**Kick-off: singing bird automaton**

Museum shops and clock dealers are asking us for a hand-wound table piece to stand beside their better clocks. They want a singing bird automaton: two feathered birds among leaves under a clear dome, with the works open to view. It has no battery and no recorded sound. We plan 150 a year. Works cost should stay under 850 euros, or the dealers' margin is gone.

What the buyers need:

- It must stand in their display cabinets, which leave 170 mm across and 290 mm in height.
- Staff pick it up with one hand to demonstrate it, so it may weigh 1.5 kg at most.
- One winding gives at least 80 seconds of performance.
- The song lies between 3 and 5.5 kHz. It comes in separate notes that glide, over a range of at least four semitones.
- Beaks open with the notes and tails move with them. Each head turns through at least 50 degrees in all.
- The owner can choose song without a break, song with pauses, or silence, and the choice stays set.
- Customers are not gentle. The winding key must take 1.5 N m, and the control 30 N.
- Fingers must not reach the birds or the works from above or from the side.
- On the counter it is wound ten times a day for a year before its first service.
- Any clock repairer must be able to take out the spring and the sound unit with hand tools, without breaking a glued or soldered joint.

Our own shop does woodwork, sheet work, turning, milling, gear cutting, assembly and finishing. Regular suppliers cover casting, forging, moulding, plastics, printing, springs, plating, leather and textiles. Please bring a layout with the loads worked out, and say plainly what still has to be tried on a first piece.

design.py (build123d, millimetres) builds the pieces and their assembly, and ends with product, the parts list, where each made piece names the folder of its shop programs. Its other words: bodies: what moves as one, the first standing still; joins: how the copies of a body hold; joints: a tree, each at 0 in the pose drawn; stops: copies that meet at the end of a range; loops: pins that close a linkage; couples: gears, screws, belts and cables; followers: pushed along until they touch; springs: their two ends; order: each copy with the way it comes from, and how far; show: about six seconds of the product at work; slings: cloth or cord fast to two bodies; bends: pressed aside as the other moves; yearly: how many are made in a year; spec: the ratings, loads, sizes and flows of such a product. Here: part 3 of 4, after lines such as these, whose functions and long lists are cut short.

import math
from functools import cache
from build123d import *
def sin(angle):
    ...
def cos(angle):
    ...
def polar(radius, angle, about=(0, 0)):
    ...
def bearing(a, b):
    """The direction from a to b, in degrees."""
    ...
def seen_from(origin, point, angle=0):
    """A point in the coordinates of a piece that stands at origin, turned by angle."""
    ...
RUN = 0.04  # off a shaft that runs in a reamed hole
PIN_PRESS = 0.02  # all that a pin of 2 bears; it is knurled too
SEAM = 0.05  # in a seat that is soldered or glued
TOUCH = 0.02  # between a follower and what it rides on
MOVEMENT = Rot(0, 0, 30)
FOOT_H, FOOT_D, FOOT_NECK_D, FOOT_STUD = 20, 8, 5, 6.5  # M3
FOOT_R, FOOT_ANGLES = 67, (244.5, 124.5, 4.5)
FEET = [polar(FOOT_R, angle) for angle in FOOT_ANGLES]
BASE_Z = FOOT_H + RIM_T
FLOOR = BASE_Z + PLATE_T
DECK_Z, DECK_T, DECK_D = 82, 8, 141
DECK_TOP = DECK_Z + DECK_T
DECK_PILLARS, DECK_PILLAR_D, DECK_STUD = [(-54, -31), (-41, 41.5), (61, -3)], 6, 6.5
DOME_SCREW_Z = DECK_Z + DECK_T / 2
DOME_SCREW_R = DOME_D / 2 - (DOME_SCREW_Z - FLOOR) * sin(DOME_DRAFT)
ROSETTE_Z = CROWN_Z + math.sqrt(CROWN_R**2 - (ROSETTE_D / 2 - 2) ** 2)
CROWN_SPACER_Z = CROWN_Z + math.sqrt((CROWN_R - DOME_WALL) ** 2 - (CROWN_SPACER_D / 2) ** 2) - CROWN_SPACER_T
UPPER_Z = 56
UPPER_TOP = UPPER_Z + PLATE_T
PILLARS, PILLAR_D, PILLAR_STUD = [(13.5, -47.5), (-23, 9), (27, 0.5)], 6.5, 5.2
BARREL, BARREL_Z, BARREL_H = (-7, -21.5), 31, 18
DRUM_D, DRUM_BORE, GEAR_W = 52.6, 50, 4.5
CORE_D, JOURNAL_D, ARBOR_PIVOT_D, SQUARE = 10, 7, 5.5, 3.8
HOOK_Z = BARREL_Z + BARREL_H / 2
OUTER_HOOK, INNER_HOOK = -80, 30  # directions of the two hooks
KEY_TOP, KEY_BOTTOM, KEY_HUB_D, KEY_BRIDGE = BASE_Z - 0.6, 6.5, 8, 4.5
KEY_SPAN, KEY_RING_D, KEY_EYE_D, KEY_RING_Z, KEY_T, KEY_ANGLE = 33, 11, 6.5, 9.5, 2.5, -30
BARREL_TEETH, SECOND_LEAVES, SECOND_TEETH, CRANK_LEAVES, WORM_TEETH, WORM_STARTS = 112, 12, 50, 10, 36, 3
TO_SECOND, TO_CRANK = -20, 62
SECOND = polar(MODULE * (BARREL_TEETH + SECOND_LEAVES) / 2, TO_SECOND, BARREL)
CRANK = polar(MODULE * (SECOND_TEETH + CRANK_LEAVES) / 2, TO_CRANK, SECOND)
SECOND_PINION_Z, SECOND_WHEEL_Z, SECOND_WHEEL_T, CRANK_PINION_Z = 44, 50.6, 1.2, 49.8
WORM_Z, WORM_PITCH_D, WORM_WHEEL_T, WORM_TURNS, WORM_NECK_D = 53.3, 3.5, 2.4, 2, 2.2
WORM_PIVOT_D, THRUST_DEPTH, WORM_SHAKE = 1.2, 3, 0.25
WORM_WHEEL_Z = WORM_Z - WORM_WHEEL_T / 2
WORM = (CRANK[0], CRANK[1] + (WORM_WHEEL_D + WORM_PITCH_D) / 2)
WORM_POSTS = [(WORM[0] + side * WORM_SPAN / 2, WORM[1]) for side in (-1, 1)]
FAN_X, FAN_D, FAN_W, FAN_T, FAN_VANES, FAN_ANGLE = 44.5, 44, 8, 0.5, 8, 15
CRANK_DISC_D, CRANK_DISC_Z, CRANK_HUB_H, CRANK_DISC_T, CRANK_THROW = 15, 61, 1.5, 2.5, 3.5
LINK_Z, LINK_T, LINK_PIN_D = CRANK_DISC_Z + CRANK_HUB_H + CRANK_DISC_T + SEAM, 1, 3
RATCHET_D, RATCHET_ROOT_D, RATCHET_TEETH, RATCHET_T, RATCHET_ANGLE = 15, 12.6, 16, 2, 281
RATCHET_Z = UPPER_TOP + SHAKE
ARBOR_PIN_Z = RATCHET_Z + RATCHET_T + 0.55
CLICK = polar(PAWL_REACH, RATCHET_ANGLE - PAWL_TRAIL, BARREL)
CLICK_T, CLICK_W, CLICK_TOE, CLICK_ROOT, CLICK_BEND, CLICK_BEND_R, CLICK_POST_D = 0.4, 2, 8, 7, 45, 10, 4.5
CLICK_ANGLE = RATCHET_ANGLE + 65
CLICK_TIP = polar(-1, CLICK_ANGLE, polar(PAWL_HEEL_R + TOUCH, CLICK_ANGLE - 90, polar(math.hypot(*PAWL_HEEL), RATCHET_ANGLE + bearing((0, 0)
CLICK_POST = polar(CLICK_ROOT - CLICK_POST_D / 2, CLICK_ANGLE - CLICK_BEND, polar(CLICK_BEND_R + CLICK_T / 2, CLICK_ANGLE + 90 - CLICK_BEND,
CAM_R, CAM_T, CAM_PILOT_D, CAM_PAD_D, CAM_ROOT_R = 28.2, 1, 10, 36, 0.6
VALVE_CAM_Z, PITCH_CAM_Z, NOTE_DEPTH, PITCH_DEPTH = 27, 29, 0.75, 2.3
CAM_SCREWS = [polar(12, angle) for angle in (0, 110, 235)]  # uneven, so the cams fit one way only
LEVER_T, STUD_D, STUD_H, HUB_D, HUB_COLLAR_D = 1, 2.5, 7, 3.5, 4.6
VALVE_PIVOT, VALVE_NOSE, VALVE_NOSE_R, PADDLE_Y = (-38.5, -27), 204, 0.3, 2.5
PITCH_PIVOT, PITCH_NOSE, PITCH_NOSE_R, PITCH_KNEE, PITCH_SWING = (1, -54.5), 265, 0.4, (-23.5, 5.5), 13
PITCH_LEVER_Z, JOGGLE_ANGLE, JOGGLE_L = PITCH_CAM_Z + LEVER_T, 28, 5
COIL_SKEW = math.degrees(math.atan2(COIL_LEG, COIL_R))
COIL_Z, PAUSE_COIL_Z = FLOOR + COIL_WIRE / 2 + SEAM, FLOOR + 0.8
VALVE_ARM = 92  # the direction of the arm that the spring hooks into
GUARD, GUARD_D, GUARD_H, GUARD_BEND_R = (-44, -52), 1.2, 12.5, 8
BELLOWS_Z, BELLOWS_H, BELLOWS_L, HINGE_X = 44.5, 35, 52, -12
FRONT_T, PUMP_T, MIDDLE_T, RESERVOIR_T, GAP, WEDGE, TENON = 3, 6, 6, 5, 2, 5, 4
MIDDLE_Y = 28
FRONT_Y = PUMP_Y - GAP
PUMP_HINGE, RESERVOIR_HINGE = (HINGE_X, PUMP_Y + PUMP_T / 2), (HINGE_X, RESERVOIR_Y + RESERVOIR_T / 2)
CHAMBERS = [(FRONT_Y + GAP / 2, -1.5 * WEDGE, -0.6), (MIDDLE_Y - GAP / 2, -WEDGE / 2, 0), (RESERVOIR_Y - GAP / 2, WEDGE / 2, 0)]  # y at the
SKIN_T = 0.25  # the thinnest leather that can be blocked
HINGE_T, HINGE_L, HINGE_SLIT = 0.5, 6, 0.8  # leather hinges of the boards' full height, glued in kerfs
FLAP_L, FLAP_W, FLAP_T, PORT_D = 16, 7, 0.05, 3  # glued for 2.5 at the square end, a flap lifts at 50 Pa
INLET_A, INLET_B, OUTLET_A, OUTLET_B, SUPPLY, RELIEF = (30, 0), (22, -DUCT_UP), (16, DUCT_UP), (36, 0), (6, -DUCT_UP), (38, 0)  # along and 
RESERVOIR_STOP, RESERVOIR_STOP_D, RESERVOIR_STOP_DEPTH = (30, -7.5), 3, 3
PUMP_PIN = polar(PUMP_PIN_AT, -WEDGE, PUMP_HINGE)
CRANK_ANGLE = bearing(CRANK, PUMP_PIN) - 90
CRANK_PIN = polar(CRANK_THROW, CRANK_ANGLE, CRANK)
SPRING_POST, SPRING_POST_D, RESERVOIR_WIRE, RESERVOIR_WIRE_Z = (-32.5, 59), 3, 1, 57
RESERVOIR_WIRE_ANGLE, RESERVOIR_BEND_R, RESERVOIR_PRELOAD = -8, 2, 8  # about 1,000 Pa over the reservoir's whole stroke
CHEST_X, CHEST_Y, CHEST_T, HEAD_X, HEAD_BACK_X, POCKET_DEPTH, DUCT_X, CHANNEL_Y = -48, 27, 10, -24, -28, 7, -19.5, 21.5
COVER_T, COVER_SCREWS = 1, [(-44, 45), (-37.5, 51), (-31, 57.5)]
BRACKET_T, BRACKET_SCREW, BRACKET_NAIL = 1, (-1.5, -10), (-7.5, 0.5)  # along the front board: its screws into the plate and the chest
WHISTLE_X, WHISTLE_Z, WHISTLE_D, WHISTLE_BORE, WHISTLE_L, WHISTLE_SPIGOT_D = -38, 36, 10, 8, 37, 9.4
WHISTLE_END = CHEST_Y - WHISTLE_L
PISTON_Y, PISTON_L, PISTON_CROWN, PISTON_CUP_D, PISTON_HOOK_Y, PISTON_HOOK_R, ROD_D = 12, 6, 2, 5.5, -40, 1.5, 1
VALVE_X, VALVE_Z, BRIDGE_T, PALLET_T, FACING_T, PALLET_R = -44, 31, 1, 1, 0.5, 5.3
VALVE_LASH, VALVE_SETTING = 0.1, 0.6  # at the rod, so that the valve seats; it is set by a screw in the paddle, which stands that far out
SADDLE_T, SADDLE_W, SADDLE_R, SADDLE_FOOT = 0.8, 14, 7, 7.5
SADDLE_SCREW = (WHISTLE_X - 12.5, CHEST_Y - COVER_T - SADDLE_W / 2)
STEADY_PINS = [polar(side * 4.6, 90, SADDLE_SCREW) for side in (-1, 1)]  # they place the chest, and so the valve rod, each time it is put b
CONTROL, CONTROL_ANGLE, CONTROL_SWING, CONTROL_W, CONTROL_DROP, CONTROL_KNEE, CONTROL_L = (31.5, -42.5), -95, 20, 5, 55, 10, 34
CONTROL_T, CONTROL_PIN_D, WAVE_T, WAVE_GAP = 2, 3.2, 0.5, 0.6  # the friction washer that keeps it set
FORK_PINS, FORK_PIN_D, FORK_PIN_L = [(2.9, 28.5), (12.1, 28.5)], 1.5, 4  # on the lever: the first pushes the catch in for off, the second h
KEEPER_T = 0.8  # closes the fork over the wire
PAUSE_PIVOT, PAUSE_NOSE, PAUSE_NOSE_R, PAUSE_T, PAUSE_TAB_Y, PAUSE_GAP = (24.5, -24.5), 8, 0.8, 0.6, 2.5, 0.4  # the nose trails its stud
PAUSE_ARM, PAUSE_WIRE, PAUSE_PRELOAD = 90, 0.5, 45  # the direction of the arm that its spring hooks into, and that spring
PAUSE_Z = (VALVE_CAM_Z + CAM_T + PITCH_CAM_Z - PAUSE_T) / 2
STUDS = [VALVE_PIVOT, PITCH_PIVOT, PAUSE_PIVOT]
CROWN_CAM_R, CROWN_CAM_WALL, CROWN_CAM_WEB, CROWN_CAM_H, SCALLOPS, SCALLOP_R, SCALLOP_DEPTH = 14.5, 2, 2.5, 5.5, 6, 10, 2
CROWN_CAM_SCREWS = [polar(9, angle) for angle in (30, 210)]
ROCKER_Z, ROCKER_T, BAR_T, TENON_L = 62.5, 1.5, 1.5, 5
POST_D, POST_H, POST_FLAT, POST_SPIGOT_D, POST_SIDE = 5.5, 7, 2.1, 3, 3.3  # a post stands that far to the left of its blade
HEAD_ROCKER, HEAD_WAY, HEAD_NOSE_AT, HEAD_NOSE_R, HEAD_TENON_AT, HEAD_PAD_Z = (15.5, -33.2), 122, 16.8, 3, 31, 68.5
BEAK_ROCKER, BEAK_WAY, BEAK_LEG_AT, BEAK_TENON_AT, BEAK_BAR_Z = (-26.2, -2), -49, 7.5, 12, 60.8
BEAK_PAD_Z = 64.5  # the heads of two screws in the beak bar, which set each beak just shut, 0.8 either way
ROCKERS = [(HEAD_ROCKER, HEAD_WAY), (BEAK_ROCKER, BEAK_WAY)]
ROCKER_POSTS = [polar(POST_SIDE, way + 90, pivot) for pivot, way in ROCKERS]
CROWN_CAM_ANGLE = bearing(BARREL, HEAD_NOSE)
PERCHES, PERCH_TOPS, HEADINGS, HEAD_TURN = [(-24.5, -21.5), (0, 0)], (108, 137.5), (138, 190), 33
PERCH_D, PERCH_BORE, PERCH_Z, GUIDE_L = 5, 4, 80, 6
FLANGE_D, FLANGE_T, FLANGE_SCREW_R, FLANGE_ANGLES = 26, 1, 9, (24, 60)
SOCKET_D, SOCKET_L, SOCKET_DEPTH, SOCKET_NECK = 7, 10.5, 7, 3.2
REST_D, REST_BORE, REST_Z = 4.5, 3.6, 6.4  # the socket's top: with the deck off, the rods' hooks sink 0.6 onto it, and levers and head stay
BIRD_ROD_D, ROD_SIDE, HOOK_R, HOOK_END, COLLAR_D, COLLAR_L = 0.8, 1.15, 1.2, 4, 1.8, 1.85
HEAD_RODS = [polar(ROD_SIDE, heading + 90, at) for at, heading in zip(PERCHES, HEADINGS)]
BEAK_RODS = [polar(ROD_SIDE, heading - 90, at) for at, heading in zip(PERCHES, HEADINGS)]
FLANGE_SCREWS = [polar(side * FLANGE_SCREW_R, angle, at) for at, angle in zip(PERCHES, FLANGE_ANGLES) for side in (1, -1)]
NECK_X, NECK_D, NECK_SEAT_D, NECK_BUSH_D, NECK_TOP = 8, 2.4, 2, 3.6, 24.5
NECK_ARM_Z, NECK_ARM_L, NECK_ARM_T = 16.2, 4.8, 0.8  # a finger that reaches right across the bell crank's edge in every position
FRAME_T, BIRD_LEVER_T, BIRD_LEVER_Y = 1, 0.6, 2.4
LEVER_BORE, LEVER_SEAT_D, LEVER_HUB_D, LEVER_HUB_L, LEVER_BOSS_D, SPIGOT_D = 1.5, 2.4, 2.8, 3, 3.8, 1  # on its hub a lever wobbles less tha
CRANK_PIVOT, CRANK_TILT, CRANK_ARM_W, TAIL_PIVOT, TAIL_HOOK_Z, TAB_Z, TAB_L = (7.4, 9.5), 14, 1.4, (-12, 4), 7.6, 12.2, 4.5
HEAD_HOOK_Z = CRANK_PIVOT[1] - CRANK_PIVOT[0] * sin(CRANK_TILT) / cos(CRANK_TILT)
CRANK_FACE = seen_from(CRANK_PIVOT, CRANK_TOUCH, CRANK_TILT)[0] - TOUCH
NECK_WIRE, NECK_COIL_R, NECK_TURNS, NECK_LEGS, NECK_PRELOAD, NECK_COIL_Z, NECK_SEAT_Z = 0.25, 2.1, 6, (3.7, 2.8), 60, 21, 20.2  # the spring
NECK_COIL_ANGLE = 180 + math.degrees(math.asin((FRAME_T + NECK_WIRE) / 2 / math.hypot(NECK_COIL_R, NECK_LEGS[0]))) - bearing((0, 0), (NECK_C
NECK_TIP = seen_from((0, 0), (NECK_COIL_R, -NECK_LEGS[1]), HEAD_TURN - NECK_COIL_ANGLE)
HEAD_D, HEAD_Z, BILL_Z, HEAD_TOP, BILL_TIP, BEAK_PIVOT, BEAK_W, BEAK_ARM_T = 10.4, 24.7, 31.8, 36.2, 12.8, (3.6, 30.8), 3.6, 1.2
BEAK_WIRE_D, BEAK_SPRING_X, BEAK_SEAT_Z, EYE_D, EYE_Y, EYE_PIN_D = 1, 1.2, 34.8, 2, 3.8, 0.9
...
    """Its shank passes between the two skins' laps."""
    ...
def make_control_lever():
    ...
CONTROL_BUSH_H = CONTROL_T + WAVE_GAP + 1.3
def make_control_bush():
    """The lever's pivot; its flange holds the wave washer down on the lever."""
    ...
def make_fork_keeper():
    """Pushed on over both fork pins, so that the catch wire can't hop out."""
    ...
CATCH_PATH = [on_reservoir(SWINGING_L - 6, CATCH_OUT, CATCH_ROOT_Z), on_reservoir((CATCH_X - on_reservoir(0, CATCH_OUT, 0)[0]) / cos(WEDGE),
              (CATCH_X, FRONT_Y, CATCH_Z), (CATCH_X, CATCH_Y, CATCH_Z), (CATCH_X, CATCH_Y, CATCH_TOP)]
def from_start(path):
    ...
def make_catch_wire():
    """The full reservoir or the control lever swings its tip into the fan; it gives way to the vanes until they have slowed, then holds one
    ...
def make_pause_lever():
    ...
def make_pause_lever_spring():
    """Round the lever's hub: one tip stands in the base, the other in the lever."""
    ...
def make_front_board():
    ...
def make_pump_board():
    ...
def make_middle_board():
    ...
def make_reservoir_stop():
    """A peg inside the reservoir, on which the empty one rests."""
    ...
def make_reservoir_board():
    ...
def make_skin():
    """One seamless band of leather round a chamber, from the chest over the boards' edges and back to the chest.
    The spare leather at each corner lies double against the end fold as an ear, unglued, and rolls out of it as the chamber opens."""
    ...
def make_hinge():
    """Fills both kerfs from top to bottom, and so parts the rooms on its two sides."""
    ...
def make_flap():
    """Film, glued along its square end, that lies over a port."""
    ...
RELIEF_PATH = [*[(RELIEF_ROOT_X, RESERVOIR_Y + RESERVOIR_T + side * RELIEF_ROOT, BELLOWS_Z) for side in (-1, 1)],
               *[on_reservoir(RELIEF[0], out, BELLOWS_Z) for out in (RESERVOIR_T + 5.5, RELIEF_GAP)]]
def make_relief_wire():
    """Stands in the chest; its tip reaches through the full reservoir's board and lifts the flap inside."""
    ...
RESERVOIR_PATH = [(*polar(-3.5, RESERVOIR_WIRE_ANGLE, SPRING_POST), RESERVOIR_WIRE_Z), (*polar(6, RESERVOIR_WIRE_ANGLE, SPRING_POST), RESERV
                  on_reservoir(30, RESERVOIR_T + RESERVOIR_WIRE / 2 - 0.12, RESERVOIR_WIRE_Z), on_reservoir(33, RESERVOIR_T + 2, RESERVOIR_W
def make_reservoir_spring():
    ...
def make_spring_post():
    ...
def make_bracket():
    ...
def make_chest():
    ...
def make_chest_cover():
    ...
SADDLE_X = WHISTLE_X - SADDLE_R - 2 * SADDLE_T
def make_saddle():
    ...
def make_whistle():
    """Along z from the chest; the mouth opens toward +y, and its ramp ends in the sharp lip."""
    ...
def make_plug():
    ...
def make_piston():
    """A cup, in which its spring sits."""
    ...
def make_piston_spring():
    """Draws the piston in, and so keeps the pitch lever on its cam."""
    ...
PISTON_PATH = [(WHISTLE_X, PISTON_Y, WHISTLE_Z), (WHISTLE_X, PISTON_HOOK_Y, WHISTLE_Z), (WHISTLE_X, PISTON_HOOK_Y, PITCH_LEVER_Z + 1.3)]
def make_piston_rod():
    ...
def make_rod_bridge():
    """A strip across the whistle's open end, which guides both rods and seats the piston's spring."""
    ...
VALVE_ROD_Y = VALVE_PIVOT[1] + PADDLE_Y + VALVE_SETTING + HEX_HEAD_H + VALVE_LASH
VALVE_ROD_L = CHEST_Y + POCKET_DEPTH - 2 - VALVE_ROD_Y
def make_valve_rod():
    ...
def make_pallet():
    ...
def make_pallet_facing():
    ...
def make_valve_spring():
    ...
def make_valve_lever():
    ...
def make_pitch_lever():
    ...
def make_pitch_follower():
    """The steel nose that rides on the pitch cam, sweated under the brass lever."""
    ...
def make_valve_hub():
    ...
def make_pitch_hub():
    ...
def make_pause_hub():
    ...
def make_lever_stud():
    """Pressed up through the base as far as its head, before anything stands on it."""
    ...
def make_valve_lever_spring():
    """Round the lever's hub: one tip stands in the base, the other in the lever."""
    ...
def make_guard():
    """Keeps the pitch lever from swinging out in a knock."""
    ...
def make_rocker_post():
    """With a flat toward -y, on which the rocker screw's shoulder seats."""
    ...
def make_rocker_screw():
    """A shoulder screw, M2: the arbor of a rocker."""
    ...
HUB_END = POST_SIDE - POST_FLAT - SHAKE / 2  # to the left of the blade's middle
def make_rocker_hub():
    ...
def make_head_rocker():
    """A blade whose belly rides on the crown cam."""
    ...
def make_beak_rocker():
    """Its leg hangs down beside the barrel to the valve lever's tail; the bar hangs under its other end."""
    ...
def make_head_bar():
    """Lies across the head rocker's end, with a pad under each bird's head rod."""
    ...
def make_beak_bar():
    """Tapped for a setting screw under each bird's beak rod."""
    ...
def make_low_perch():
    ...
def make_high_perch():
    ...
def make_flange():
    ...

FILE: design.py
def rod_guide_blank():
    return turned(stepped(0, (PERCH_BORE - SEAM, GUIDE_L), edge=0.1))


def make_rod_guide():
    with BuildPart() as guide:
        add(rod_guide_blank())
        extrude(holes(BIRD_ROD_D + SEAM, (0, ROD_SIDE), (0, -ROD_SIDE)), GUIDE_L, mode=Mode.SUBTRACT)
    return guide.part


def make_socket():
    r, seat, bore, neck = SOCKET_D / 2, (PERCH_D + SEAM) / 2, REST_BORE / 2, PERCH_D / 2 + 0.2
    return turned(profile((seat, -SOCKET_L), (r - 0.5, -SOCKET_L), (r, 3.5 - SOCKET_L), (r, 0), (neck, 0), (neck, SOCKET_NECK), (REST_D / 2, SOCKET_NECK), (REST_D / 2, REST_Z), (bore, REST_Z),
                          (bore, SOCKET_DEPTH - SOCKET_L), (seat, SOCKET_DEPTH - SOCKET_L)))


def rod_path(length):
    """A bird's rod, from its foot up to the hook that stands out sideways."""
    return [(0, 0, 0), (0, 0, length), (0, HOOK_END - ROD_SIDE, length)]


HEAD_ROD_LS = [top + HEAD_HOOK_Z - HEAD_PAD_Z - TOUCH for top in PERCH_TOPS]
BEAK_ROD_LS = [top + TAIL_HOOK_Z - BEAK_PAD_Z - TOUCH for top in PERCH_TOPS]
HEAD_ROD_SPRING = (0.15, 1.7, 20, 12, PERCH_Z - HEAD_PAD_Z - TOUCH - COLLAR_L)
BEAK_ROD_SPRING = (0.15, 1.7, 28, 17, PERCH_Z - BEAK_PAD_Z - TOUCH - COLLAR_L)
BEAK_SPRING = (0.12, 1.6, 6, 4.2, BEAK_SEAT_Z - BEAK_PIVOT[1] - BEAK_ARM_T / 2)


def make_low_head_rod():
    return bent_wire(BIRD_ROD_D, HOOK_R, rod_path(HEAD_ROD_LS[0]))


def make_high_head_rod():
    return bent_wire(BIRD_ROD_D, HOOK_R, rod_path(HEAD_ROD_LS[1]))


def make_low_beak_rod():
    return bent_wire(BIRD_ROD_D, HOOK_R, rod_path(BEAK_ROD_LS[0]))


def make_high_beak_rod():
    return bent_wire(BIRD_ROD_D, HOOK_R, rod_path(BEAK_ROD_LS[1]))


def make_head_rod_spring():
    return coil_spring(*HEAD_ROD_SPRING)


def make_beak_rod_spring():
    return coil_spring(*BEAK_ROD_SPRING)


def make_rod_foot():
    """Soldered flush with a rod's end, as the seat of its spring."""
    return turned(stepped(0, (COLLAR_D, COLLAR_L), bore=BIRD_ROD_D + SEAM, edge=0))


# ================================================================ A bird. Its flat pieces are drawn in side view.

PIN_HEAD_Y = FRAME_T / 2 + LEVER_HUB_L + 2 * SEAM
NECK_BUSH_Z, NECK_COLLAR_Z, NECK_POST_TOP = NECK_ARM_Z + NECK_ARM_T / 2 + 0.1, HEAD_Z - 0.7, HEAD_Z + 2


def make_bird_frame():
    """A keel with a tongue in the socket, a seat for the neck bush and the pivots of both levers."""
    tongue, seat = (REST_BORE - 0.2) / 2, NECK_X - NECK_BUSH_D / 2
    with BuildPart() as frame:
        with BuildSketch():
            add(outline((-tongue, 0), (tongue, 0), (tongue, REST_Z), (4, REST_Z), (5.6, 7.5), (5.3, 11.5), (5.3, NECK_BUSH_Z + 0.4), (seat, NECK_BUSH_Z + 0.4),
                        (seat, NECK_SEAT_Z), (2.9, NECK_SEAT_Z), (1.4, 17.2, 6), (-7, 11.5, 4), (-11.5, 4.5), (-3.5, REST_Z), (-tongue, REST_Z)))
            add(arm((4, 8.5, 1.7), (*CRANK_PIVOT, 1.6)) + arm((-6, 6.5, 1.8), (*TAIL_PIVOT, 1.6)))
            add(holes(SPIGOT_D, CRANK_PIVOT, TAIL_PIVOT), mode=Mode.SUBTRACT)
        extrude(amount=FRAME_T)
    return frame.part


def make_pivot_pin():
    """Pressed into the frame as far as its shoulder, so no solder comes near a lever's bearing."""
    return turned(stepped(-FRAME_T / 2, (SPIGOT_D + PIN_PRESS, FRAME_T / 2), (LEVER_BORE - SEAM, PIN_HEAD_Y), (2.2, PIN_HEAD_Y + 0.4), edge=0))


def make_lever_hub():
    """Soldered in a bird's lever before that goes on."""
    return turned(stepped(0, (LEVER_HUB_D, BIRD_LEVER_Y - FRAME_T / 2 - SEAM), (LEVER_SEAT_D - SEAM, LEVER_HUB_L), bore=LEVER_BORE, edge=0))


def make_neck_bush():
    return turned(stepped(0, (NECK_BUSH_D, NECK_COLLAR_Z - NECK_BUSH_Z), bore=NECK_D, edge=0.1))


NECK_RELIEF = (1.2, 5)  # the lower part of its bore, diameter and depth
NECK_FOOT = TAB_Z + BEAK_SPRING[-1] - NECK_COLLAR_Z
NECK_SHOULDER = NECK_ARM_Z + NECK_ARM_T / 2 - NECK_COLLAR_Z


def make_neck_post():
    """Hollow, for the wire that works the beak; its foot is knurled and pressed into the neck arm."""
    with BuildPart() as post:
        revolve(stepped(NECK_FOOT, (NECK_SEAT_D + PIN_PRESS, NECK_SHOULDER), (NECK_D - RUN, 0), (NECK_BUSH_D, HEAD_Z - NECK_COLLAR_Z), (NECK_D, NECK_POST_TOP - NECK_COLLAR_Z),
                        bore=BEAK_WIRE_D + 0.1, edge=0.1), Axis.Z)
        add(drilled(*NECK_RELIEF, (0, 0, NECK_FOOT), (0, 0, 1)), mode=Mode.SUBTRACT)
    return post.part


def make_neck_arm():
    half = NECK_ARM_T / 2
    shape = holes(NECK_SEAT_D + 1.6, (0, 0)) + outline((-half, 0), (half, 0), (half, NECK_ARM_L, 0.3), (-half, NECK_ARM_L, 0.3))
    return flat_sheet(shape - holes(NECK_SEAT_D, (0, 0)), NECK_ARM_T)


NECK_SPRING = (NECK_WIRE, NECK_COIL_R, NECK_TURNS, -1, (NECK_LEGS[0], 2.2), (NECK_LEGS[1], HEAD_Z + 1.5 - NECK_COIL_Z))


def make_neck_spring():
    """Round the neck bush: one tip hooks over the frame, the other stands in the head."""
    return torsion_spring(*NECK_SPRING)


def rod_notch():
    """Rests on a rod's hook at the origin, and keeps it from turning."""
    top = BIRD_ROD_D / 2 + TOUCH
    return outline((-1, -2.5), (1, -2.5), (0.8, top, 0.3), (-0.8, top, 0.3))


def make_bell_crank():
    """One arm rests on the head rod; the other pushes the neck arm."""
    hook, top = math.dist(CRANK_PIVOT, (0, HEAD_HOOK_Z)), NECK_ARM_Z - CRANK_PIVOT[1] + 1.3
    with BuildPart() as crank:
        with BuildSketch():
            add(arm((0, 0, 1.2), (-hook - 0.8, 0.1, 1.3)) + holes(LEVER_BOSS_D, (0, 0)))
            add(outline((CRANK_FACE - CRANK_ARM_W, 0), (CRANK_FACE, 0), (CRANK_FACE, top, 0.3), (CRANK_FACE - CRANK_ARM_W, top, 0.3)))
            add(rod_notch().moved(Pos(-hook - 0.1, 0)) + holes(LEVER_SEAT_D, (0, 0)), mode=Mode.SUBTRACT)
        extrude(amount=BIRD_LEVER_T)
    return crank.part


TAB_LINE = TAB_Z - TAIL_PIVOT[1] - 2 * BIRD_LEVER_T + allowance(90, BIRD_LEVER_T, BIRD_LEVER_T) / 2
TAB_X = NECK_X - TAIL_PIVOT[0]
TAIL_BENDS = [((TAB_X - 2, TAB_LINE), (TAB_X + 2.5, TAB_LINE), -90, BIRD_LEVER_T)]
TAIL_ROOT = (-24, -0.7)


def tail_lever_blank():
    """The tail sits on its rear end; the tab on its front end lifts the beak wire."""
    hook, rear = seen_from(TAIL_PIVOT, (0, TAIL_HOOK_Z)), seen_from(TAIL_PIVOT, TAIL_ROOT)
    with BuildSketch() as lever:
        add(arm((*rear, 1.1), (0, 0, 1.5), (hook[0], hook[1] + 0.2, 1.5), (TAB_X + 0.2, 5.6, 1.3)) + holes(LEVER_BOSS_D, (0, 0)))
        add(strip(TAB_X - 1.1, 5.6, TAB_X + 1.5, TAB_LINE + TAB_L))
        add(rod_notch().moved(Pos(*hook) * Rot(0, 0, bearing((0, 0), hook)) * Pos(0.2, 0)) + holes(LEVER_SEAT_D, (0, 0)), mode=Mode.SUBTRACT)
    return lever.sketch

def make_tail_lever():
    return bent_sheet(tail_lever_blank(), BIRD_LEVER_T, TAIL_BENDS)


def make_beak_wire():
    return straight_wire(BEAK_WIRE_D, BEAK_PIVOT[1] - BEAK_ARM_T / 2 - TAB_Z - 2 * TOUCH)


def make_beak_spring():
    return coil_spring(*BEAK_SPRING)


def body_section(row, inset, streaks=0, room=False):
    """The left half of the body across one row; a room inside runs a little past the middle plane."""
    front, back, half = Vector(row[0][0], 0, row[0][1]), Vector(row[1][0], 0, row[1][1]), row[2]
    middle, way, deep = (front + back) / 2, (front - back).normalized(), (front - back).length / 2
    points = []
    for k in range(4 * STREAKS + 1):
        angle, sunk = 180 * k / (4 * STREAKS), inset + streaks * sin(45 * k) ** 2
        points.append(middle + way * ((deep - sunk) * cos(angle)) + Vector(0, (half - sunk) * sin(angle), 0))
    skin = Edge.make_spline(points, [(0, 1, 0), (0, -1, 0)], parameters=list(range(len(points))))
    past = [point - Vector(0, 1, 0) for point in (points[-1], points[0])] if room else []
    corners = [points[-1], *past, points[0]]
    return Face(Wire([skin, *[Edge.make_line(a, b) for a, b in zip(corners, corners[1:])]]))


def even_rows(count=17):
    """Rows at even steps along smooth lines through the given ones."""
    steps = [math.dist(a[0], b[0]) + math.dist(a[1], b[1]) for a, b in zip(BODY_ROWS, BODY_ROWS[1:])]
    marks = [sum(steps[:k]) for k in range(len(BODY_ROWS))]
    lines = [Edge.make_spline([(*row[side], row[2]) for row in BODY_ROWS], parameters=marks).geom_adaptor() for side in (0, 1)]
    pairs = [[Vector(line.Value(marks[-1] * k / (count - 1))) for line in lines] for k in range(count)]
    return [((front.X, front.Y), (back.X, back.Y), front.Z) for front, back in pairs]


def socket_room():
    return turned(stepped(-5, (SOCKET_D + 1.4, 1.1), (PERCH_D + 0.5, SOCKET_NECK + 1), edge=0))


@cache
def make_left_body():
    with BuildPart() as room:
        loft([body_section(row, SHELL_IN, room=True) for row in even_rows()])
        with Locations(Plane((SHELL_BOSS[0], FRAME_T / 2, SHELL_BOSS[1]), z_dir=(0, 1, 0))):
            Cylinder(1.8, 10, align=ON_END, mode=Mode.SUBTRACT)  # leaves the boss that is glued to the frame
    with BuildPart() as shell:
        loft([body_section(row, SHELL_OUT) for row in even_rows()])
        add([room.part, socket_room()], mode=Mode.SUBTRACT)
    return shell.part


def make_right_body():
    with BuildPart() as shell:
        add(make_left_body().mirror(Plane.XZ))
    return shell.part


def make_body_feathers():
    """The left side's plumage, with the three quills of its wing."""
    with BuildPart() as feathers:
        loft([body_section(row, -PLUMAGE, STREAK_DEPTH) for row in even_rows()])
        for root, tip, half_width in WING_QUILLS:
            add(lens(root, tip, half_width, 0.9, (0, 0, 1)))
        loft([body_section(row, SHELL_OUT - TOUCH, room=True) for row in even_rows()], mode=Mode.SUBTRACT)
        add(socket_room(), mode=Mode.SUBTRACT)
    return feathers.part


QUILL_PLACES = [(name, Pos(TAIL_END[0], y, TAIL_END[1] + z) * Rot(0, 0, 180 - spread) * Rot(0, droop, 0) * Rot(-roll, 0, 0)) for name, y, z, droop, spread, roll in TAIL_QUILLS]


def make_tail():
    """A stub that is glued to the tail lever, with a hole for each tail feather."""
    (x, z), half = TAIL_END, TAIL_STUB_H / 2
    with BuildPart() as tail:
        with BuildSketch(Plane.XZ):
            add(arm((*polar(4, bearing(TAIL_ROOT, TAIL_PIVOT), TAIL_ROOT), 1), (*TAIL_ROOT, 1.1)))
            add(outline((x, z - half), (x + 4.5, z - half + 0.6, 0.5), (x + 4.5, z + half + 1, 0.5), (x, z + half)))
        extrude(amount=BIRD_LEVER_Y, both=True)
        for _, place in QUILL_PLACES:
            with Locations(place * Pos(1, 0, 0) * Rot(0, -90, 0)):
                Cylinder((QUILL_D + 0.1) / 2, QUILL_DEPTH + 1, align=ON_END, mode=Mode.SUBTRACT)
    return tail.part


def make_tail_feather(length, half_width):
    """Along +x from the mouth of its hole, with its vane upright."""
    with BuildPart() as feather:
        with BuildSketch(Plane.XZ):
            with BuildLine():
                for side in (1, -1):
                    Spline((0.6, side * 0.2), (0.2 * length, side * 0.72 * half_width), (0.55 * length, side * half_width), (0.85 * length, side * 0.6 * half_width), (length, 0))
                Line((0.6, -0.2), (0.6, 0.2))
            make_face()
        extrude(amount=VANE_T / 2, both=True)
        with Locations(Rot(0, 90, 0)):
            add(turned(profile((0, -QUILL_DEPTH), (QUILL_D / 2, -QUILL_DEPTH), (QUILL_D / 2, 1), (VANE_T / 2 + 0.05, 0.85 * length), (0, 0.85 * length))))
    return feather.part


MOUTH_W, MOUTH_Z = BEAK_W + 0.5, BEAK_PIVOT[1] - 2.8
MOUTH_PLACE, EYE_PLACES = (-2, 0, MOUTH_Z), [Plane((BEAK_PIVOT[0], side * (EYE_Y + 2), BEAK_PIVOT[1]), z_dir=(0, side, 0)) for side in (1, -1)]


def make_head():
    """Drawn on the neck's axis; the beak swings in its slot, between the eyes."""
    with BuildPart() as head:
        revolve(stepped(HEAD_Z, (HEAD_D, BILL_Z), edge=0), Axis.Z)
        with Locations(MOUTH_PLACE):
            Box(HEAD_D, MOUTH_W, HEAD_D, align=(Align.MIN, Align.CENTER, Align.MIN), mode=Mode.SUBTRACT)
        revolve(stepped(HEAD_Z, (NECK_D + 0.1, NECK_POST_TOP + 0.1), (BEAK_WIRE_D + 0.6, BILL_Z), edge=0), Axis.Z, mode=Mode.SUBTRACT)
        extrude(holes(2 * NECK_WIRE, NECK_TIP), HEAD_Z + 2, mode=Mode.SUBTRACT)
        with Locations(*EYE_PLACES):
            CounterBoreHole((EYE_PIN_D + 0.1) / 2, EYE_D / 2 + 0.1, 2, EYE_Y + 2)
    return head.part


def make_head_feathers():
    """They lie down the neck, and meet the body's at the seam where the head turns."""
    count = 8 * STREAKS
    with BuildPart() as feathers:
        for z, thick in ((HEAD_Z, 0.65), (BILL_Z, 0.45)):
            with BuildSketch(Plane.XY.offset(z)):
                with BuildLine():
                    Spline(*[polar(HEAD_D / 2 + thick - STREAK_DEPTH * sin(45 * k) ** 2, 360 * k / count) for k in range(count)], periodic=True)
                make_face()
        loft()
        Cylinder(HEAD_D / 2 + TOUCH, HEAD_TOP, align=ON_END, mode=Mode.SUBTRACT)
        with Locations(MOUTH_PLACE):
            Box(HEAD_D, MOUTH_W, HEAD_D, align=(Align.MIN, Align.CENTER, Align.MIN), mode=Mode.SUBTRACT)
        with Locations(*EYE_PLACES):
            Hole(EYE_D / 2 + 0.15, 3.5)
    return feathers.part


def bill(length, rise):
    """Half a cone from the face to the tip, its flat side on z = 0."""
    with BuildPart() as cone:
        for x, half, high in ((BEAK_PIVOT[0], BEAK_W / 2, rise), ((BEAK_PIVOT[0] + length) / 2, BEAK_W / 2 - 0.45, 0.75 * rise), (length, 0.35, math.copysign(0.6, rise))):
            with BuildSketch(Plane.YZ.offset(x)):
                with BuildLine():
                    Spline((-half, 0), (-0.7 * half, 0.7 * high), (0, high), (0.7 * half, 0.7 * high), (half, 0))
                    Line((half, 0), (-half, 0))
                make_face()
        loft()
    return cone.part


def make_crown():
    """The top of the head with the upper bill; it closes over the beak spring."""
    r, high = HEAD_D / 2 + 0.3, HEAD_TOP - BILL_Z
    with BuildPart() as crown:
        with BuildSketch(Plane.XZ):
            with BuildLine():
                EllipticalCenterArc((0, 0), r, high, start_angle=0, arc_size=90)
                Polyline((0, high), (0, 0), (r, 0))
            make_face()
        revolve(axis=Axis.Z)
        add(bill(BILL_TIP, 2.5))
        with BuildSketch(Plane.XZ):  # the room for the beak's arm
            add(outline((-2, -1), (BEAK_PIVOT[0] + 0.9, -1), (BEAK_PIVOT[0] + 0.9, 0.7), (2.2, BEAK_SEAT_Z - BILL_Z), (-2, BEAK_SEAT_Z - BILL_Z)))
        extrude(amount=BEAK_W / 2 - 0.5, both=True, mode=Mode.SUBTRACT)
        with Locations((BEAK_PIVOT[0] - 0.9, 0, 0)):
            Box(2, BEAK_W + 0.2, 1, mode=Mode.SUBTRACT)  # and for its hub
        with Locations((BEAK_SPRING_X, 0, BEAK_SEAT_Z - BILL_Z - 0.6)):
            Cylinder(0.55, 0.8, align=ON_END)  # the spring's pip
    return crown.part


def make_beak():
    """The lower bill, drawn about its pivot, with the arm that the wire lifts."""
    with BuildPart() as beak:
        add(bill(BILL_TIP - 0.6, -2).moved(Pos(-BEAK_PIVOT[0], 0, BILL_Z - 0.15 - BEAK_PIVOT[1])))
        with BuildSketch(Plane.XZ):
            Circle(1.3)
        extrude(amount=BEAK_W / 2, both=True)
        with Locations((0, 0, BILL_Z - 0.15 - BEAK_PIVOT[1])):
            Box(4, 2 * BEAK_W, 1, align=ON_END, mode=Mode.SUBTRACT)
        Box(BEAK_PIVOT[0] + 1.3, 2, BEAK_ARM_T, align=(Align.MAX, Align.CENTER, Align.CENTER))
        with Locations((BEAK_SPRING_X - BEAK_PIVOT[0], 0, 0)):
            Cylinder(0.55, BEAK_ARM_T / 2 + 0.5, align=ON_END)
        Cylinder((EYE_PIN_D + 0.2) / 2, 2 * BEAK_W, rotation=(90, 0, 0), mode=Mode.SUBTRACT)
    return beak.part


def make_eye():
    """A gilt pin: its head is the eye, its shank the beak's pivot."""
    with BuildPart() as eye:
        with BuildSketch(Plane.XZ):
            with BuildLine():
                Polyline((0, EYE_D / 2 + 0.3), (0, 0.1 - EYE_Y), (EYE_PIN_D / 2, 0.1 - EYE_Y), (EYE_PIN_D / 2, 0), (EYE_D / 2, 0), (EYE_D / 2, 0.3))
                RadiusArc((EYE_D / 2, 0.3), (0, EYE_D / 2 + 0.3), -EYE_D / 2)
            make_face()
        revolve(axis=Axis.Z)
    return eye.part


def make_claws():
    """Two feet of three toes, curled down from a half ring on the socket."""
    toe = 0.5
    with BuildPart() as claws:
        revolve(stepped(0, (SOCKET_D + 1, 1), bore=PERCH_D + 0.5, edge=0), Axis.Z)
        split(bisect_by=Plane.YZ)
        for side in (1, -1):
            for k in range(3):
                y, spread = side * (1.9 + 0.45 * k), side * (4 + 12 * k)
                with BuildLine() as path:
                    curl = [(*polar(along, spread, (2.4 - 0.4 * k, y)), z) for along, z in ((0, 0.45), (3.4, 1.6), (6.2, 0.6), (6.2, -1.6), (4.8, -2.8))]
                    Spline(*curl)
                with BuildSketch(Plane(curl[0], z_dir=path.line % 0)):
                    Circle(toe - 0.04 * k)
                sweep(path=path.line)
    return claws.part


# ================================================================ Foliage

def branch_path(name):
    """From the bottom of its hole in the trunk to its end."""
    z, angle, corners = BRANCHES[name]
    return [(*polar(TRUNK_D / 2 - BRANCH_DEPTH, angle, TRUNK), z), (*polar(TRUNK_D / 2 + 4.5, angle, TRUNK), z), *corners]


def branch(name):
    return bent_wire(BRANCH_D, BRANCH_BEND_R, from_start(branch_path(name)))


def make_arch_branch():
    return branch("Arch branch")


def make_upright_branch():
    return branch("Upright branch")


def make_drooping_branch():
    return branch("Drooping branch")


def make_side_branch():
    return branch("Side branch")


def make_short_branch():
    return branch("Short branch")


def make_low_branch():
    return branch("Low branch")


TRUNK_HOLES = [(BRANCH_D + 0.2, BRANCH_DEPTH, (*polar(TRUNK_D / 2, angle), z - TRUNK_Z), (*polar(-1, angle), 0)) for z, angle, _ in BRANCHES.values()]


def make_trunk():
    with BuildPart() as trunk:
        Cylinder(TRUNK_D / 2, TRUNK_H, align=ON_END)
        for hole in TRUNK_HOLES:
            add(drilled(*hole), mode=Mode.SUBTRACT)
    return trunk.part


TIE_R, TIE_SPAN, TIE_CLOSE, TIE_END = (PERCH_D + TIE_D) / 2 + TOUCH, math.hypot(*TRUNK), 25, 5


def make_tie():
    """A hairpin of wire round the trunk, whose ends close behind the perch."""
    with BuildPart() as tie:
        with BuildLine() as path:
            ThreePointArc((TIE_SPAN, -TIE_R), (TIE_SPAN + TIE_R, 0), (TIE_SPAN, TIE_R))
            for side in (1, -1):
                Line((TIE_SPAN, side * TIE_R), (0, side * TIE_R))
                RadiusArc((0, side * TIE_R), polar(TIE_R, side * (90 + TIE_CLOSE)), -side * TIE_R)
                end = PolarLine(polar(TIE_R, side * (90 + TIE_CLOSE)), TIE_END, side * (180 + TIE_CLOSE))
        with BuildSketch(Plane(end @ 1, z_dir=end % 1)):
            Circle(TIE_D / 2)
        sweep(path=path.wire())
    return tie.part


def make_stalk():
    return straight_wire(STALK_D, STALK_L)


def leaf_bends(size):
    return [((-1, 0), (LEAF_SIZES[size][0] + 1, 0), -LEAF_FOLD, STALK_D / 2 + TOUCH)]


def leaf_half_width(size, along):
    return LEAF_SIZES[size][1] / 2 * sin(180 * along**0.85) ** 0.7


def leaf_blank(size):
    """An oval with a saw-toothed edge, from its base along +x."""
    length, edge = LEAF_SIZES[size][0], [(0, 0.6)]
    for k in range(1, LEAF_TEETH + 1):
        along = k / (LEAF_TEETH + 1)
        edge += [(length * along - 0.2, leaf_half_width(size, along) + 0.15), (length * along, leaf_half_width(size, along) - 0.55)]
    edge.append((length, 0.4))
    return outline(*[(x, -y) for x, y in edge], *edge[::-1])


def leaf_veins(size):
    length = LEAF_SIZES[size][0]
    return [((length * along, side * 0.7), (length * (along + 0.17), side * (leaf_half_width(size, along + 0.17) - 1.5))) for along in [0.1 + 0.16 * k for k in range(VEINS)] for side in (1, -1)]


def leaf(size):
    with BuildPart() as flat:
        extrude(leaf_blank(size), LEAF_T)
        with BuildSketch(Plane.XY.offset(LEAF_T)):
            for a, b in leaf_veins(size):
                with Locations(Pos(*a) * Rot(0, 0, bearing(a, b))):
                    Rectangle(math.dist(a, b), 0.15, align=(Align.MIN, Align.CENTER))
        extrude(amount=-0.3, mode=Mode.SUBTRACT)
    with BuildPart() as creased:
        add(folded(flat.part, LEAF_T, leaf_bends(size)))
    return creased.part


def make_leaf():
    return leaf("long")


def make_round_leaf():
    return leaf("round")


BERRY_DEPTH = 4


def make_berry():
    with BuildPart() as berry:
        Sphere(BERRY_D / 2)
        add(drilled(STALK_D + SEAM, BERRY_DEPTH, (0, 0, -BERRY_D / 2), (0, 0, 1)), mode=Mode.SUBTRACT)
    return berry.part


def stalk_frame(name, near, target, roll=0):
    """A stalk lies across its branch and reaches for the target: z along it, x the way its leaf faces."""
    line = FilletPolyline(*branch_path(name), radius=BRANCH_BEND_R).wire()
    point = line.closest_points(Vertex(*near))[0]
    way = (Vector(target) - point).normalized()
    facing = Vector(0, -1, 0) + way * way.Y
    facing = facing.normalized().rotate(Axis((0, 0, 0), way), roll)
    over = line.tangent_at(point).cross(way).normalized()
    over *= math.copysign((BRANCH_D + STALK_D) / 2 + TOUCH, over.dot(facing))
    return Plane(point + over - way, x_dir=facing, z_dir=way), (Vector(target) - point).length + 1, over.normalized()


def leaf_size(piece):
    return "round" if "ound" in piece else "long"


def leaf_place(piece, name, near, target, roll):
    frame, reach, _ = stalk_frame(name, near, target, roll)
    seat = STALK_D / 2 + TOUCH
    start = max(reach - LEAF_SIZES[leaf_size(piece)][0], 3)
    return frame.location * Plane((0, 0, start), x_dir=(0, 0, 1), z_dir=(1, 0, 0)).location * Rot(LEAF_FOLD / 2, 0, 0) * Pos(0, allowance(LEAF_FOLD, seat, LEAF_T) / 2, seat)


# ================================================================ Where the pieces stand

def at(point, z, angle=0):
    """A place in the movement's frame."""
    return MOVEMENT * Pos(point[0], point[1], z) * Rot(0, 0, angle)


def on_edge(point, z, angle=0, left=0):
    """A flat piece stood up along that direction; its underside lies so far to the left."""
    return at(point, z, angle) * Pos(0, left) * Rot(90, 0, 0)


def pointing(point, z, angle):
    """A round piece laid level, its z along that direction."""
    return at(point, z, angle) * Rot(0, 90, 0)


UNDER = Rot(180, 0, 0)
BIRDS = [at(place, top, heading) for place, top, heading in zip(PERCHES, PERCH_TOPS, HEADINGS)]
HEADS = [bird * Pos(NECK_X, 0) * Rot(0, 0, HEAD_TURN) for bird in BIRDS]
BIRD_PIVOTS = [bird * Pos(x, 0, z) * Rot(-side * 90, 0, 0) for side, (x, z) in ((1, CRANK_PIVOT), (-1, TAIL_PIVOT)) for bird in BIRDS]
SIDE_VIEW = Rot(90, 0, 0)
FRONT_BOARD = on_edge((HINGE_X, FRONT_Y), BELLOWS_Z, -2 * WEDGE)
PUMP_BOARD = on_edge(PUMP_HINGE, BELLOWS_Z, -WEDGE, PUMP_T / 2)
MIDDLE_BOARD = on_edge((HINGE_X, MIDDLE_Y), BELLOWS_Z, 0, MIDDLE_T)
RESERVOIR_BOARD = on_edge(RESERVOIR_HINGE, BELLOWS_Z, WEDGE, RESERVOIR_T / 2)
WHISTLE = on_edge((WHISTLE_X, CHEST_Y), WHISTLE_Z)
STALKS = [stalk_frame(*row[1:]) for row in LEAVES] + [stalk_frame(*row) for row in BERRIES]
STALK_HOSTS = [row[1] for row in LEAVES] + [row[0] for row in BERRIES]
LEAF_PLACES = [(row[0], leaf_place(*row)) for row in LEAVES]
LEAF_COPIES = [f"{row[0]}-{[other[0] for other in LEAVES[:n]].count(row[0])}" for n, row in enumerate(LEAVES, 1)]

if __name__ == "__main__":
    nut, setting_screw, lever_stud, flap, hinge = make_nut(), make_setting_screw(), make_lever_stud(), make_flap(), make_hinge()
    long_leaf, round_leaf, left_body, right_body, head = make_leaf(), make_round_leaf(), make_left_body(), make_right_body(), make_head()
    left_feathers, head_feathers = make_body_feathers(), make_head_feathers()
    right_feathers = left_feathers.mirror(Plane.XZ)

    def copies(piece, places):
        return [place * piece for place in places]

    def tail_feathers(name):
        return copies(make_tail_feather(*QUILL_SIZES[name]), [bird * place for bird in BIRDS for piece, place in QUILL_PLACES if piece == name])

    def leaves(name):
        return [place for piece, place in LEAF_PLACES if piece == name]

    assembly = Compound(children=[
        at((0, 0), BASE_Z) * make_base_plate(),  # Base plate-1
        at((0, 0), FOOT_H) * make_rim(),  # Rim-1
        *copies(make_foot(), [at(place, 0) for place in FEET]),  # Foot
        *copies(make_deck_pillar(), [at(place, FLOOR) for place in DECK_PILLARS]),  # Deck pillar
        *copies(cheese_screw(3, 8), [at(place, BASE_Z) * UNDER for place in DECK_PILLARS]),  # Pillar screw
        at((0, 0), DECK_Z) * make_deck(),  # Deck-1
        at((0, 0), FLOOR) * make_dome(),  # Dome-1
        *copies(make_dome_screw(), [pointing(polar(DOME_SCREW_R, angle), DOME_SCREW_Z, angle) * Rot(0, 0, -45) for angle in FOOT_ANGLES]),  # Dome screw
        *copies(make_dome_bush(), [pointing(polar(DOME_SCREW_R, angle), DOME_SCREW_Z, angle) for angle in FOOT_ANGLES]),  # Dome bush
        Pos(0, 0, ROSETTE_Z) * make_rosette(),  # Rosette-1
        Pos(0, 0, CROWN_SPACER_Z) * make_crown_spacer(),  # Crown spacer-1
        Pos(0, 0, CROWN_SPACER_Z) * Rot(0, 0, 90) * UNDER * cheese_screw(4, 10),  # Crown screw-1
        at((0, 0), UPPER_Z) * make_upper_plate(),  # Upper plate-1
        *copies(make_pillar(), [at(place, FLOOR) for place in PILLARS]),  # Pillar
        *copies(nut, [at(place, BASE_Z) * UNDER for place in PILLARS] + [at(place, UPPER_TOP) for place in PILLARS + WORM_POSTS]),  # Nut
        at(BARREL, FLOOR, RATCHET_ANGLE) * make_arbor(),  # Winding arbor-1
        pointing(polar(CORE_D / 2 - SEAM, INNER_HOOK, BARREL), HOOK_Z, INNER_HOOK + 180) * make_arbor_hook(),  # Arbor hook-1
        at(BARREL, KEY_BOTTOM, KEY_ANGLE) * make_key_hub(),  # Key hub-1
        on_edge(BARREL, KEY_BOTTOM, KEY_ANGLE, KEY_T / 2) * make_key_wings(),  # Key wings-1
        at(BARREL, BARREL_Z, TO_SECOND) * make_barrel(),  # Barrel-1
        pointing(polar(DRUM_BORE / 2, OUTER_HOOK, BARREL), HOOK_Z, OUTER_HOOK) * make_barrel_hook(),  # Barrel hook-1
        at(BARREL, HOOK_Z, OUTER_HOOK) * make_mainspring(),  # Mainspring-1
        at(BARREL, BARREL_Z) * make_barrel_lid(),  # Barrel lid-1
        at(BARREL, PITCH_CAM_Z) * make_pitch_cam(),  # Pitch cam-1
        at(BARREL, VALVE_CAM_Z + CAM_T) * make_pause_cam(),  # Pause cam-1
        at(BARREL, VALVE_CAM_Z) * make_valve_cam(),  # Valve cam-1
        *copies(cheese_screw(2, 5), [at(BARREL, VALVE_CAM_Z) * Pos(*place) * UNDER for place in CAM_SCREWS]),  # Cam screw
        at(BARREL, BARREL_Z + BARREL_H, CROWN_CAM_ANGLE) * make_crown_cam(),  # Crown cam-1
        *copies(cheese_screw(2, 4), [at(BARREL, BARREL_Z + BARREL_H + CROWN_CAM_WEB, CROWN_CAM_ANGLE) * Pos(*place) for place in CROWN_CAM_SCREWS]),  # Crown cam screw
        at(BARREL, RATCHET_Z, RATCHET_ANGLE) * make_ratchet_wheel(),  # Ratchet wheel-1
        pointing(polar(-4, RATCHET_ANGLE, BARREL), ARBOR_PIN_Z, RATCHET_ANGLE) * spring_pin(1, 8),  # Arbor pin-1
        at(CLICK, UPPER_TOP + SEAM, RATCHET_ANGLE) * make_pawl(),  # Pawl-1
        at(CLICK, UPPER_TOP) * make_click_stud(),  # Click stud-1
        on_edge(CLICK_TIP, UPPER_TOP + CLICK_POST_H - CLICK_W, CLICK_ANGLE) * make_click_spring(),  # Click spring-1
        at(CLICK_POST, UPPER_TOP, CLICK_ANGLE - CLICK_BEND) * make_click_post(),  # Click post-1
        at(SECOND, FLOOR, TO_SECOND + 180 + 180 / SECOND_LEAVES) * make_second_arbor(),  # Second arbor-1
        at(SECOND, SECOND_WHEEL_Z, TO_CRANK) * make_second_wheel(),  # Second wheel-1
        at(CRANK, FLOOR, TO_CRANK + 180 + 180 / CRANK_LEAVES) * make_crank_arbor(),  # Crank arbor-1
        at(CRANK, WORM_WHEEL_Z, 90 - WORM_WHEEL_TWIST / 2) * make_worm_wheel(),  # Worm wheel-1
        pointing(WORM, WORM_Z, 0) * make_worm(),  # Worm-1
        at(WORM_POSTS[0], UPPER_Z) * make_thrust_post(),  # Thrust post-1
        at((WORM[0] - THRUST_BALL_AT, WORM[1]), WORM_Z) * bearing_ball(WORM_PIVOT_D),  # Thrust ball-1
        at(WORM_POSTS[1], UPPER_Z) * make_worm_post(),  # Worm post-1
        pointing((FAN_X, WORM[1]), WORM_Z, 0) * make_fan_hub(),  # Fan hub-1
        pointing((FAN_X, WORM[1]), WORM_Z, 0) * Rot(0, 0, -FAN_ANGLE) * make_fan(),  # Fan-1
        at(CRANK, CRANK_DISC_Z, CRANK_ANGLE) * make_crank_disc(),  # Crank disc-1
        at(CRANK_PIN, LINK_Z - SEAM) * make_crank_bush(),  # Crank bush-1
        at(CRANK_PIN, LINK_Z - SEAM + CRANK_BUSH_H) * cheese_screw(2, 4),  # Crank screw-1
        at(CRANK_PIN, LINK_Z, bearing(CRANK_PIN, PUMP_PIN)) * make_pump_link(),  # Pump link-1
        at(PUMP_PIN, BELLOWS_Z + BELLOWS_H / 2 + SKIN_T) * make_pump_pin(),  # Pump pin-1
        at(CONTROL, FLOOR + TOUCH) * make_control_lever(),  # Control lever-1
        at(CONTROL, FLOOR + CONTROL_T + (WAVE_GAP - WAVE_T) / 2) * make_wave_washer(),  # Wave washer-1
        at(CONTROL, FLOOR) * make_control_bush(),  # Control bush-1
        at(CONTROL, FLOOR + CONTROL_BUSH_H) * cheese_screw(2, 6),  # Control screw-1
        *copies(spring_pin(FORK_PIN_D, FORK_PIN_L), [at(CONTROL, FLOOR + SEAM) * Pos(*place) * Rot(0, 0, 90) for place in FORK_PINS]),  # Fork pin
        at(CONTROL, FLOOR + SEAM + FORK_PIN_L - KEEPER_T) * make_fork_keeper(),  # Fork keeper-1
        MOVEMENT * Pos(CATCH_PATH[0]) * make_catch_wire(),  # Catch wire-1
        at(PAUSE_PIVOT, PAUSE_Z) * make_pause_lever(),  # Pause lever-1
        at(PAUSE_PIVOT, FLOOR) * make_pause_hub(),  # Pause hub-1
        at(PAUSE_PIVOT, PAUSE_COIL_Z, PAUSE_ARM + COIL_SKEW) * make_pause_lever_spring(),  # Pause lever spring-1
        at((HINGE_X, CHEST_Y), BELLOWS_Z) * make_chest(),  # Air chest-1
        FRONT_BOARD * make_front_board(),  # Front board-1
        PUMP_BOARD * make_pump_board(),  # Pump board-1
        MIDDLE_BOARD * make_middle_board(),  # Middle board-1
        RESERVOIR_BOARD * make_reservoir_board(),  # Reservoir board-1
        *copies(make_skin(), [at((HINGE_X, y), BELLOWS_Z, angle) * Pos(shift, 0) for y, angle, shift in CHAMBERS]),  # Bellows skin
        on_edge(PUMP_HINGE, BELLOWS_Z, 0, HINGE_T / 2) * hinge,  # Hinge-1
        on_edge(RESERVOIR_HINGE, BELLOWS_Z, 0, -HINGE_T / 2) * UNDER * hinge,  # Hinge-2
        *copies(flap, [FRONT_BOARD * Pos(*INLET_A, -FLAP_T), MIDDLE_BOARD * Pos(*INLET_B, MIDDLE_T), MIDDLE_BOARD * Pos(*OUTLET_A, -FLAP_T), MIDDLE_BOARD * Pos(*OUTLET_B, -FLAP_T), RESERVOIR_BOARD * Pos(*RELIEF, RESERVOIR_T)]),  # Flap
        MIDDLE_BOARD * Pos(*RESERVOIR_STOP, RESERVOIR_STOP_DEPTH) * UNDER * make_reservoir_stop(),  # Reservoir stop-1

        MOVEMENT * Pos(RELIEF_PATH[0]) * make_relief_wire(),  # Relief wire-1
        MOVEMENT * Pos(RESERVOIR_PATH[0]) * make_reservoir_spring(),  # Reservoir spring-1
        at(SPRING_POST, FLOOR, RESERVOIR_WIRE_ANGLE) * make_spring_post(),  # Spring post-1
        at((0, 0), UPPER_TOP) * BRACKET_FRAME * make_bracket(),  # Bracket-1
        *copies(cheese_screw(2, 3), [at(BRACKET_HOLE, UPPER_TOP + BRACKET_T), at(SADDLE_SCREW, FLOOR + SADDLE_T)]),  # Bellows screw
        FRONT_BOARD * Pos(*BRACKET_NAIL, FRONT_T + BRACKET_T) * wood_screw(12),  # Bracket screw-1
        on_edge((HINGE_X, CHEST_Y), BELLOWS_Z) * make_chest_cover(),  # Chest cover-1
        *copies(wood_screw(7), [on_edge((x, CHEST_Y - COVER_T), z) * Rot(0, 0, 2 * z) for x, z in COVER_SCREWS]),  # Cover screw
        at((SADDLE_X, SADDLE_SCREW[1]), FLOOR) * make_saddle(),  # Saddle-1
        *copies(spring_pin(FORK_PIN_D, FORK_PIN_L), [at(place, BASE_Z - 0.4) for place in STEADY_PINS]),  # Steady pin
        WHISTLE * make_whistle(),  # Whistle-1
        WHISTLE * make_plug(),  # Whistle plug-1
        on_edge((WHISTLE_X, PISTON_Y), WHISTLE_Z) * make_piston(),  # Piston-1
        MOVEMENT * Pos(PISTON_PATH[0]) * make_piston_rod(),  # Piston rod-1
        on_edge((WHISTLE_X, PISTON_Y - PISTON_CROWN), WHISTLE_Z) * make_piston_spring(),  # Piston spring-1
        on_edge((WHISTLE_X, WHISTLE_END), WHISTLE_Z) * make_rod_bridge(),  # Rod bridge-1
        on_edge((VALVE_X, VALVE_ROD_Y + VALVE_ROD_L), VALVE_Z) * make_valve_rod(),  # Valve rod-1
        WHISTLE * Pos(0, 0, -FACING_T) * make_pallet_facing(),  # Pallet facing-1
        WHISTLE * Pos(0, 0, -FACING_T - PALLET_T) * make_pallet(),  # Pallet-1
        on_edge((VALVE_X, CHEST_Y + POCKET_DEPTH), VALVE_Z) * make_valve_spring(),  # Valve spring-1
        at(VALVE_PIVOT, VALVE_CAM_Z) * make_valve_lever(),  # Valve lever-1
        at(VALVE_PIVOT, FLOOR) * make_valve_hub(),  # Valve hub-1
        pointing((VALVE_X, VALVE_PIVOT[1] + PADDLE_Y + VALVE_SETTING), VALVE_Z, 90) * setting_screw,  # Valve screw-1
        at(VALVE_PIVOT, COIL_Z, VALVE_ARM + COIL_SKEW) * make_valve_lever_spring(),  # Valve lever spring-1
        at(PITCH_PIVOT, PITCH_LEVER_Z) * make_pitch_lever(),  # Pitch lever-1
        at(PITCH_PIVOT, PITCH_CAM_Z) * make_pitch_follower(),  # Pitch follower-1
        at(PITCH_PIVOT, FLOOR) * make_pitch_hub(),  # Pitch hub-1
        *copies(lever_stud, [at(place, FLOOR) for place in STUDS]),  # Lever stud
        *copies(make_clip(), [at(place, FLOOR + STUD_H, bearing(place, BARREL)) for place in STUDS]),  # Lever clip
        at(GUARD, FLOOR) * make_guard(),  # Guard wire-1
        *copies(make_rocker_post(), [at(place, UPPER_TOP, angle) for place, (_, angle) in zip(ROCKER_POSTS, ROCKERS)]),  # Rocker post
        *copies(make_rocker_screw(), [on_edge(pivot, ROCKER_Z, angle, POST_SIDE - POST_FLAT) for pivot, angle in ROCKERS]),  # Rocker screw
        *copies(make_rocker_hub(), [on_edge(pivot, ROCKER_Z, angle, HUB_END) for pivot, angle in ROCKERS]),  # Rocker hub
        on_edge(HEAD_ROCKER, ROCKER_Z, HEAD_WAY, ROCKER_T / 2) * make_head_rocker(),  # Head rocker-1
        at(HEAD_ROCKER, HEAD_PAD_Z - BAR_T, HEAD_WAY) * make_head_bar(),  # Head bar-1
        on_edge(BEAK_ROCKER, ROCKER_Z, BEAK_WAY, ROCKER_T / 2) * make_beak_rocker(),  # Beak rocker-1
        at(BEAK_ROCKER, BEAK_BAR_Z, BEAK_WAY) * make_beak_bar(),  # Beak bar-1
        *copies(setting_screw, [at(rod, BEAK_PAD_Z - HEX_HEAD_H, BEAK_WAY) for rod in BEAK_RODS]),  # Beak screw
        at(PERCHES[0], PERCH_Z) * make_low_perch(),  # Low perch-1
        at(PERCHES[1], PERCH_Z) * make_high_perch(),  # High perch-1
        *copies(make_flange(), [at(place, DECK_TOP, angle) for place, angle in zip(PERCHES, FLANGE_ANGLES)]),  # Flange
        *copies(cheese_screw(2, 6), [at(place, DECK_TOP + FLANGE_T) for place in FLANGE_SCREWS]),  # Flange screw
        *copies(make_rod_guide(), [at(place, PERCH_Z, heading) for place, heading in zip(PERCHES, HEADINGS)]),  # Rod guide
        *copies(make_socket(), BIRDS),  # Socket
        at(HEAD_RODS[0], HEAD_PAD_Z + TOUCH, HEADINGS[0]) * make_low_head_rod(),  # Low head rod-1
        at(HEAD_RODS[1], HEAD_PAD_Z + TOUCH, HEADINGS[1]) * make_high_head_rod(),  # High head rod-1
        at(BEAK_RODS[0], BEAK_PAD_Z + TOUCH, HEADINGS[0] + 180) * make_low_beak_rod(),  # Low beak rod-1
        at(BEAK_RODS[1], BEAK_PAD_Z + TOUCH, HEADINGS[1] + 180) * make_high_beak_rod(),  # High beak rod-1
        *copies(make_head_rod_spring(), [at(rod, HEAD_PAD_Z + TOUCH + COLLAR_L) for rod in HEAD_RODS]),  # Head rod spring
        *copies(make_beak_rod_spring(), [at(rod, BEAK_PAD_Z + TOUCH + COLLAR_L) for rod in BEAK_RODS]),  # Beak rod spring
        *copies(make_rod_foot(), [at(rod, HEAD_PAD_Z + TOUCH) for rod in HEAD_RODS] + [at(rod, BEAK_PAD_Z + TOUCH) for rod in BEAK_RODS]),  # Rod foot
        *copies(make_bird_frame(), [bird * Pos(0, FRAME_T / 2) * SIDE_VIEW for bird in BIRDS]),  # Bird frame
        *copies(make_lever_hub(), [pivot * Pos(0, 0, FRAME_T / 2 + SEAM) for pivot in BIRD_PIVOTS]),  # Lever hub
        *copies(make_pivot_pin(), BIRD_PIVOTS),  # Pivot pin
        *copies(make_neck_bush(), [place * Pos(0, 0, NECK_BUSH_Z) for place in HEADS]),  # Neck bush
        *copies(make_neck_post(), [place * Pos(0, 0, NECK_COLLAR_Z) for place in HEADS]),  # Neck post
        *copies(make_neck_arm(), [place * Pos(0, 0, NECK_ARM_Z - NECK_ARM_T / 2) for place in HEADS]),  # Neck arm
        *copies(make_neck_spring(), [bird * Pos(NECK_X, 0, NECK_COIL_Z) * Rot(0, 0, NECK_COIL_ANGLE) for bird in BIRDS]),  # Neck spring
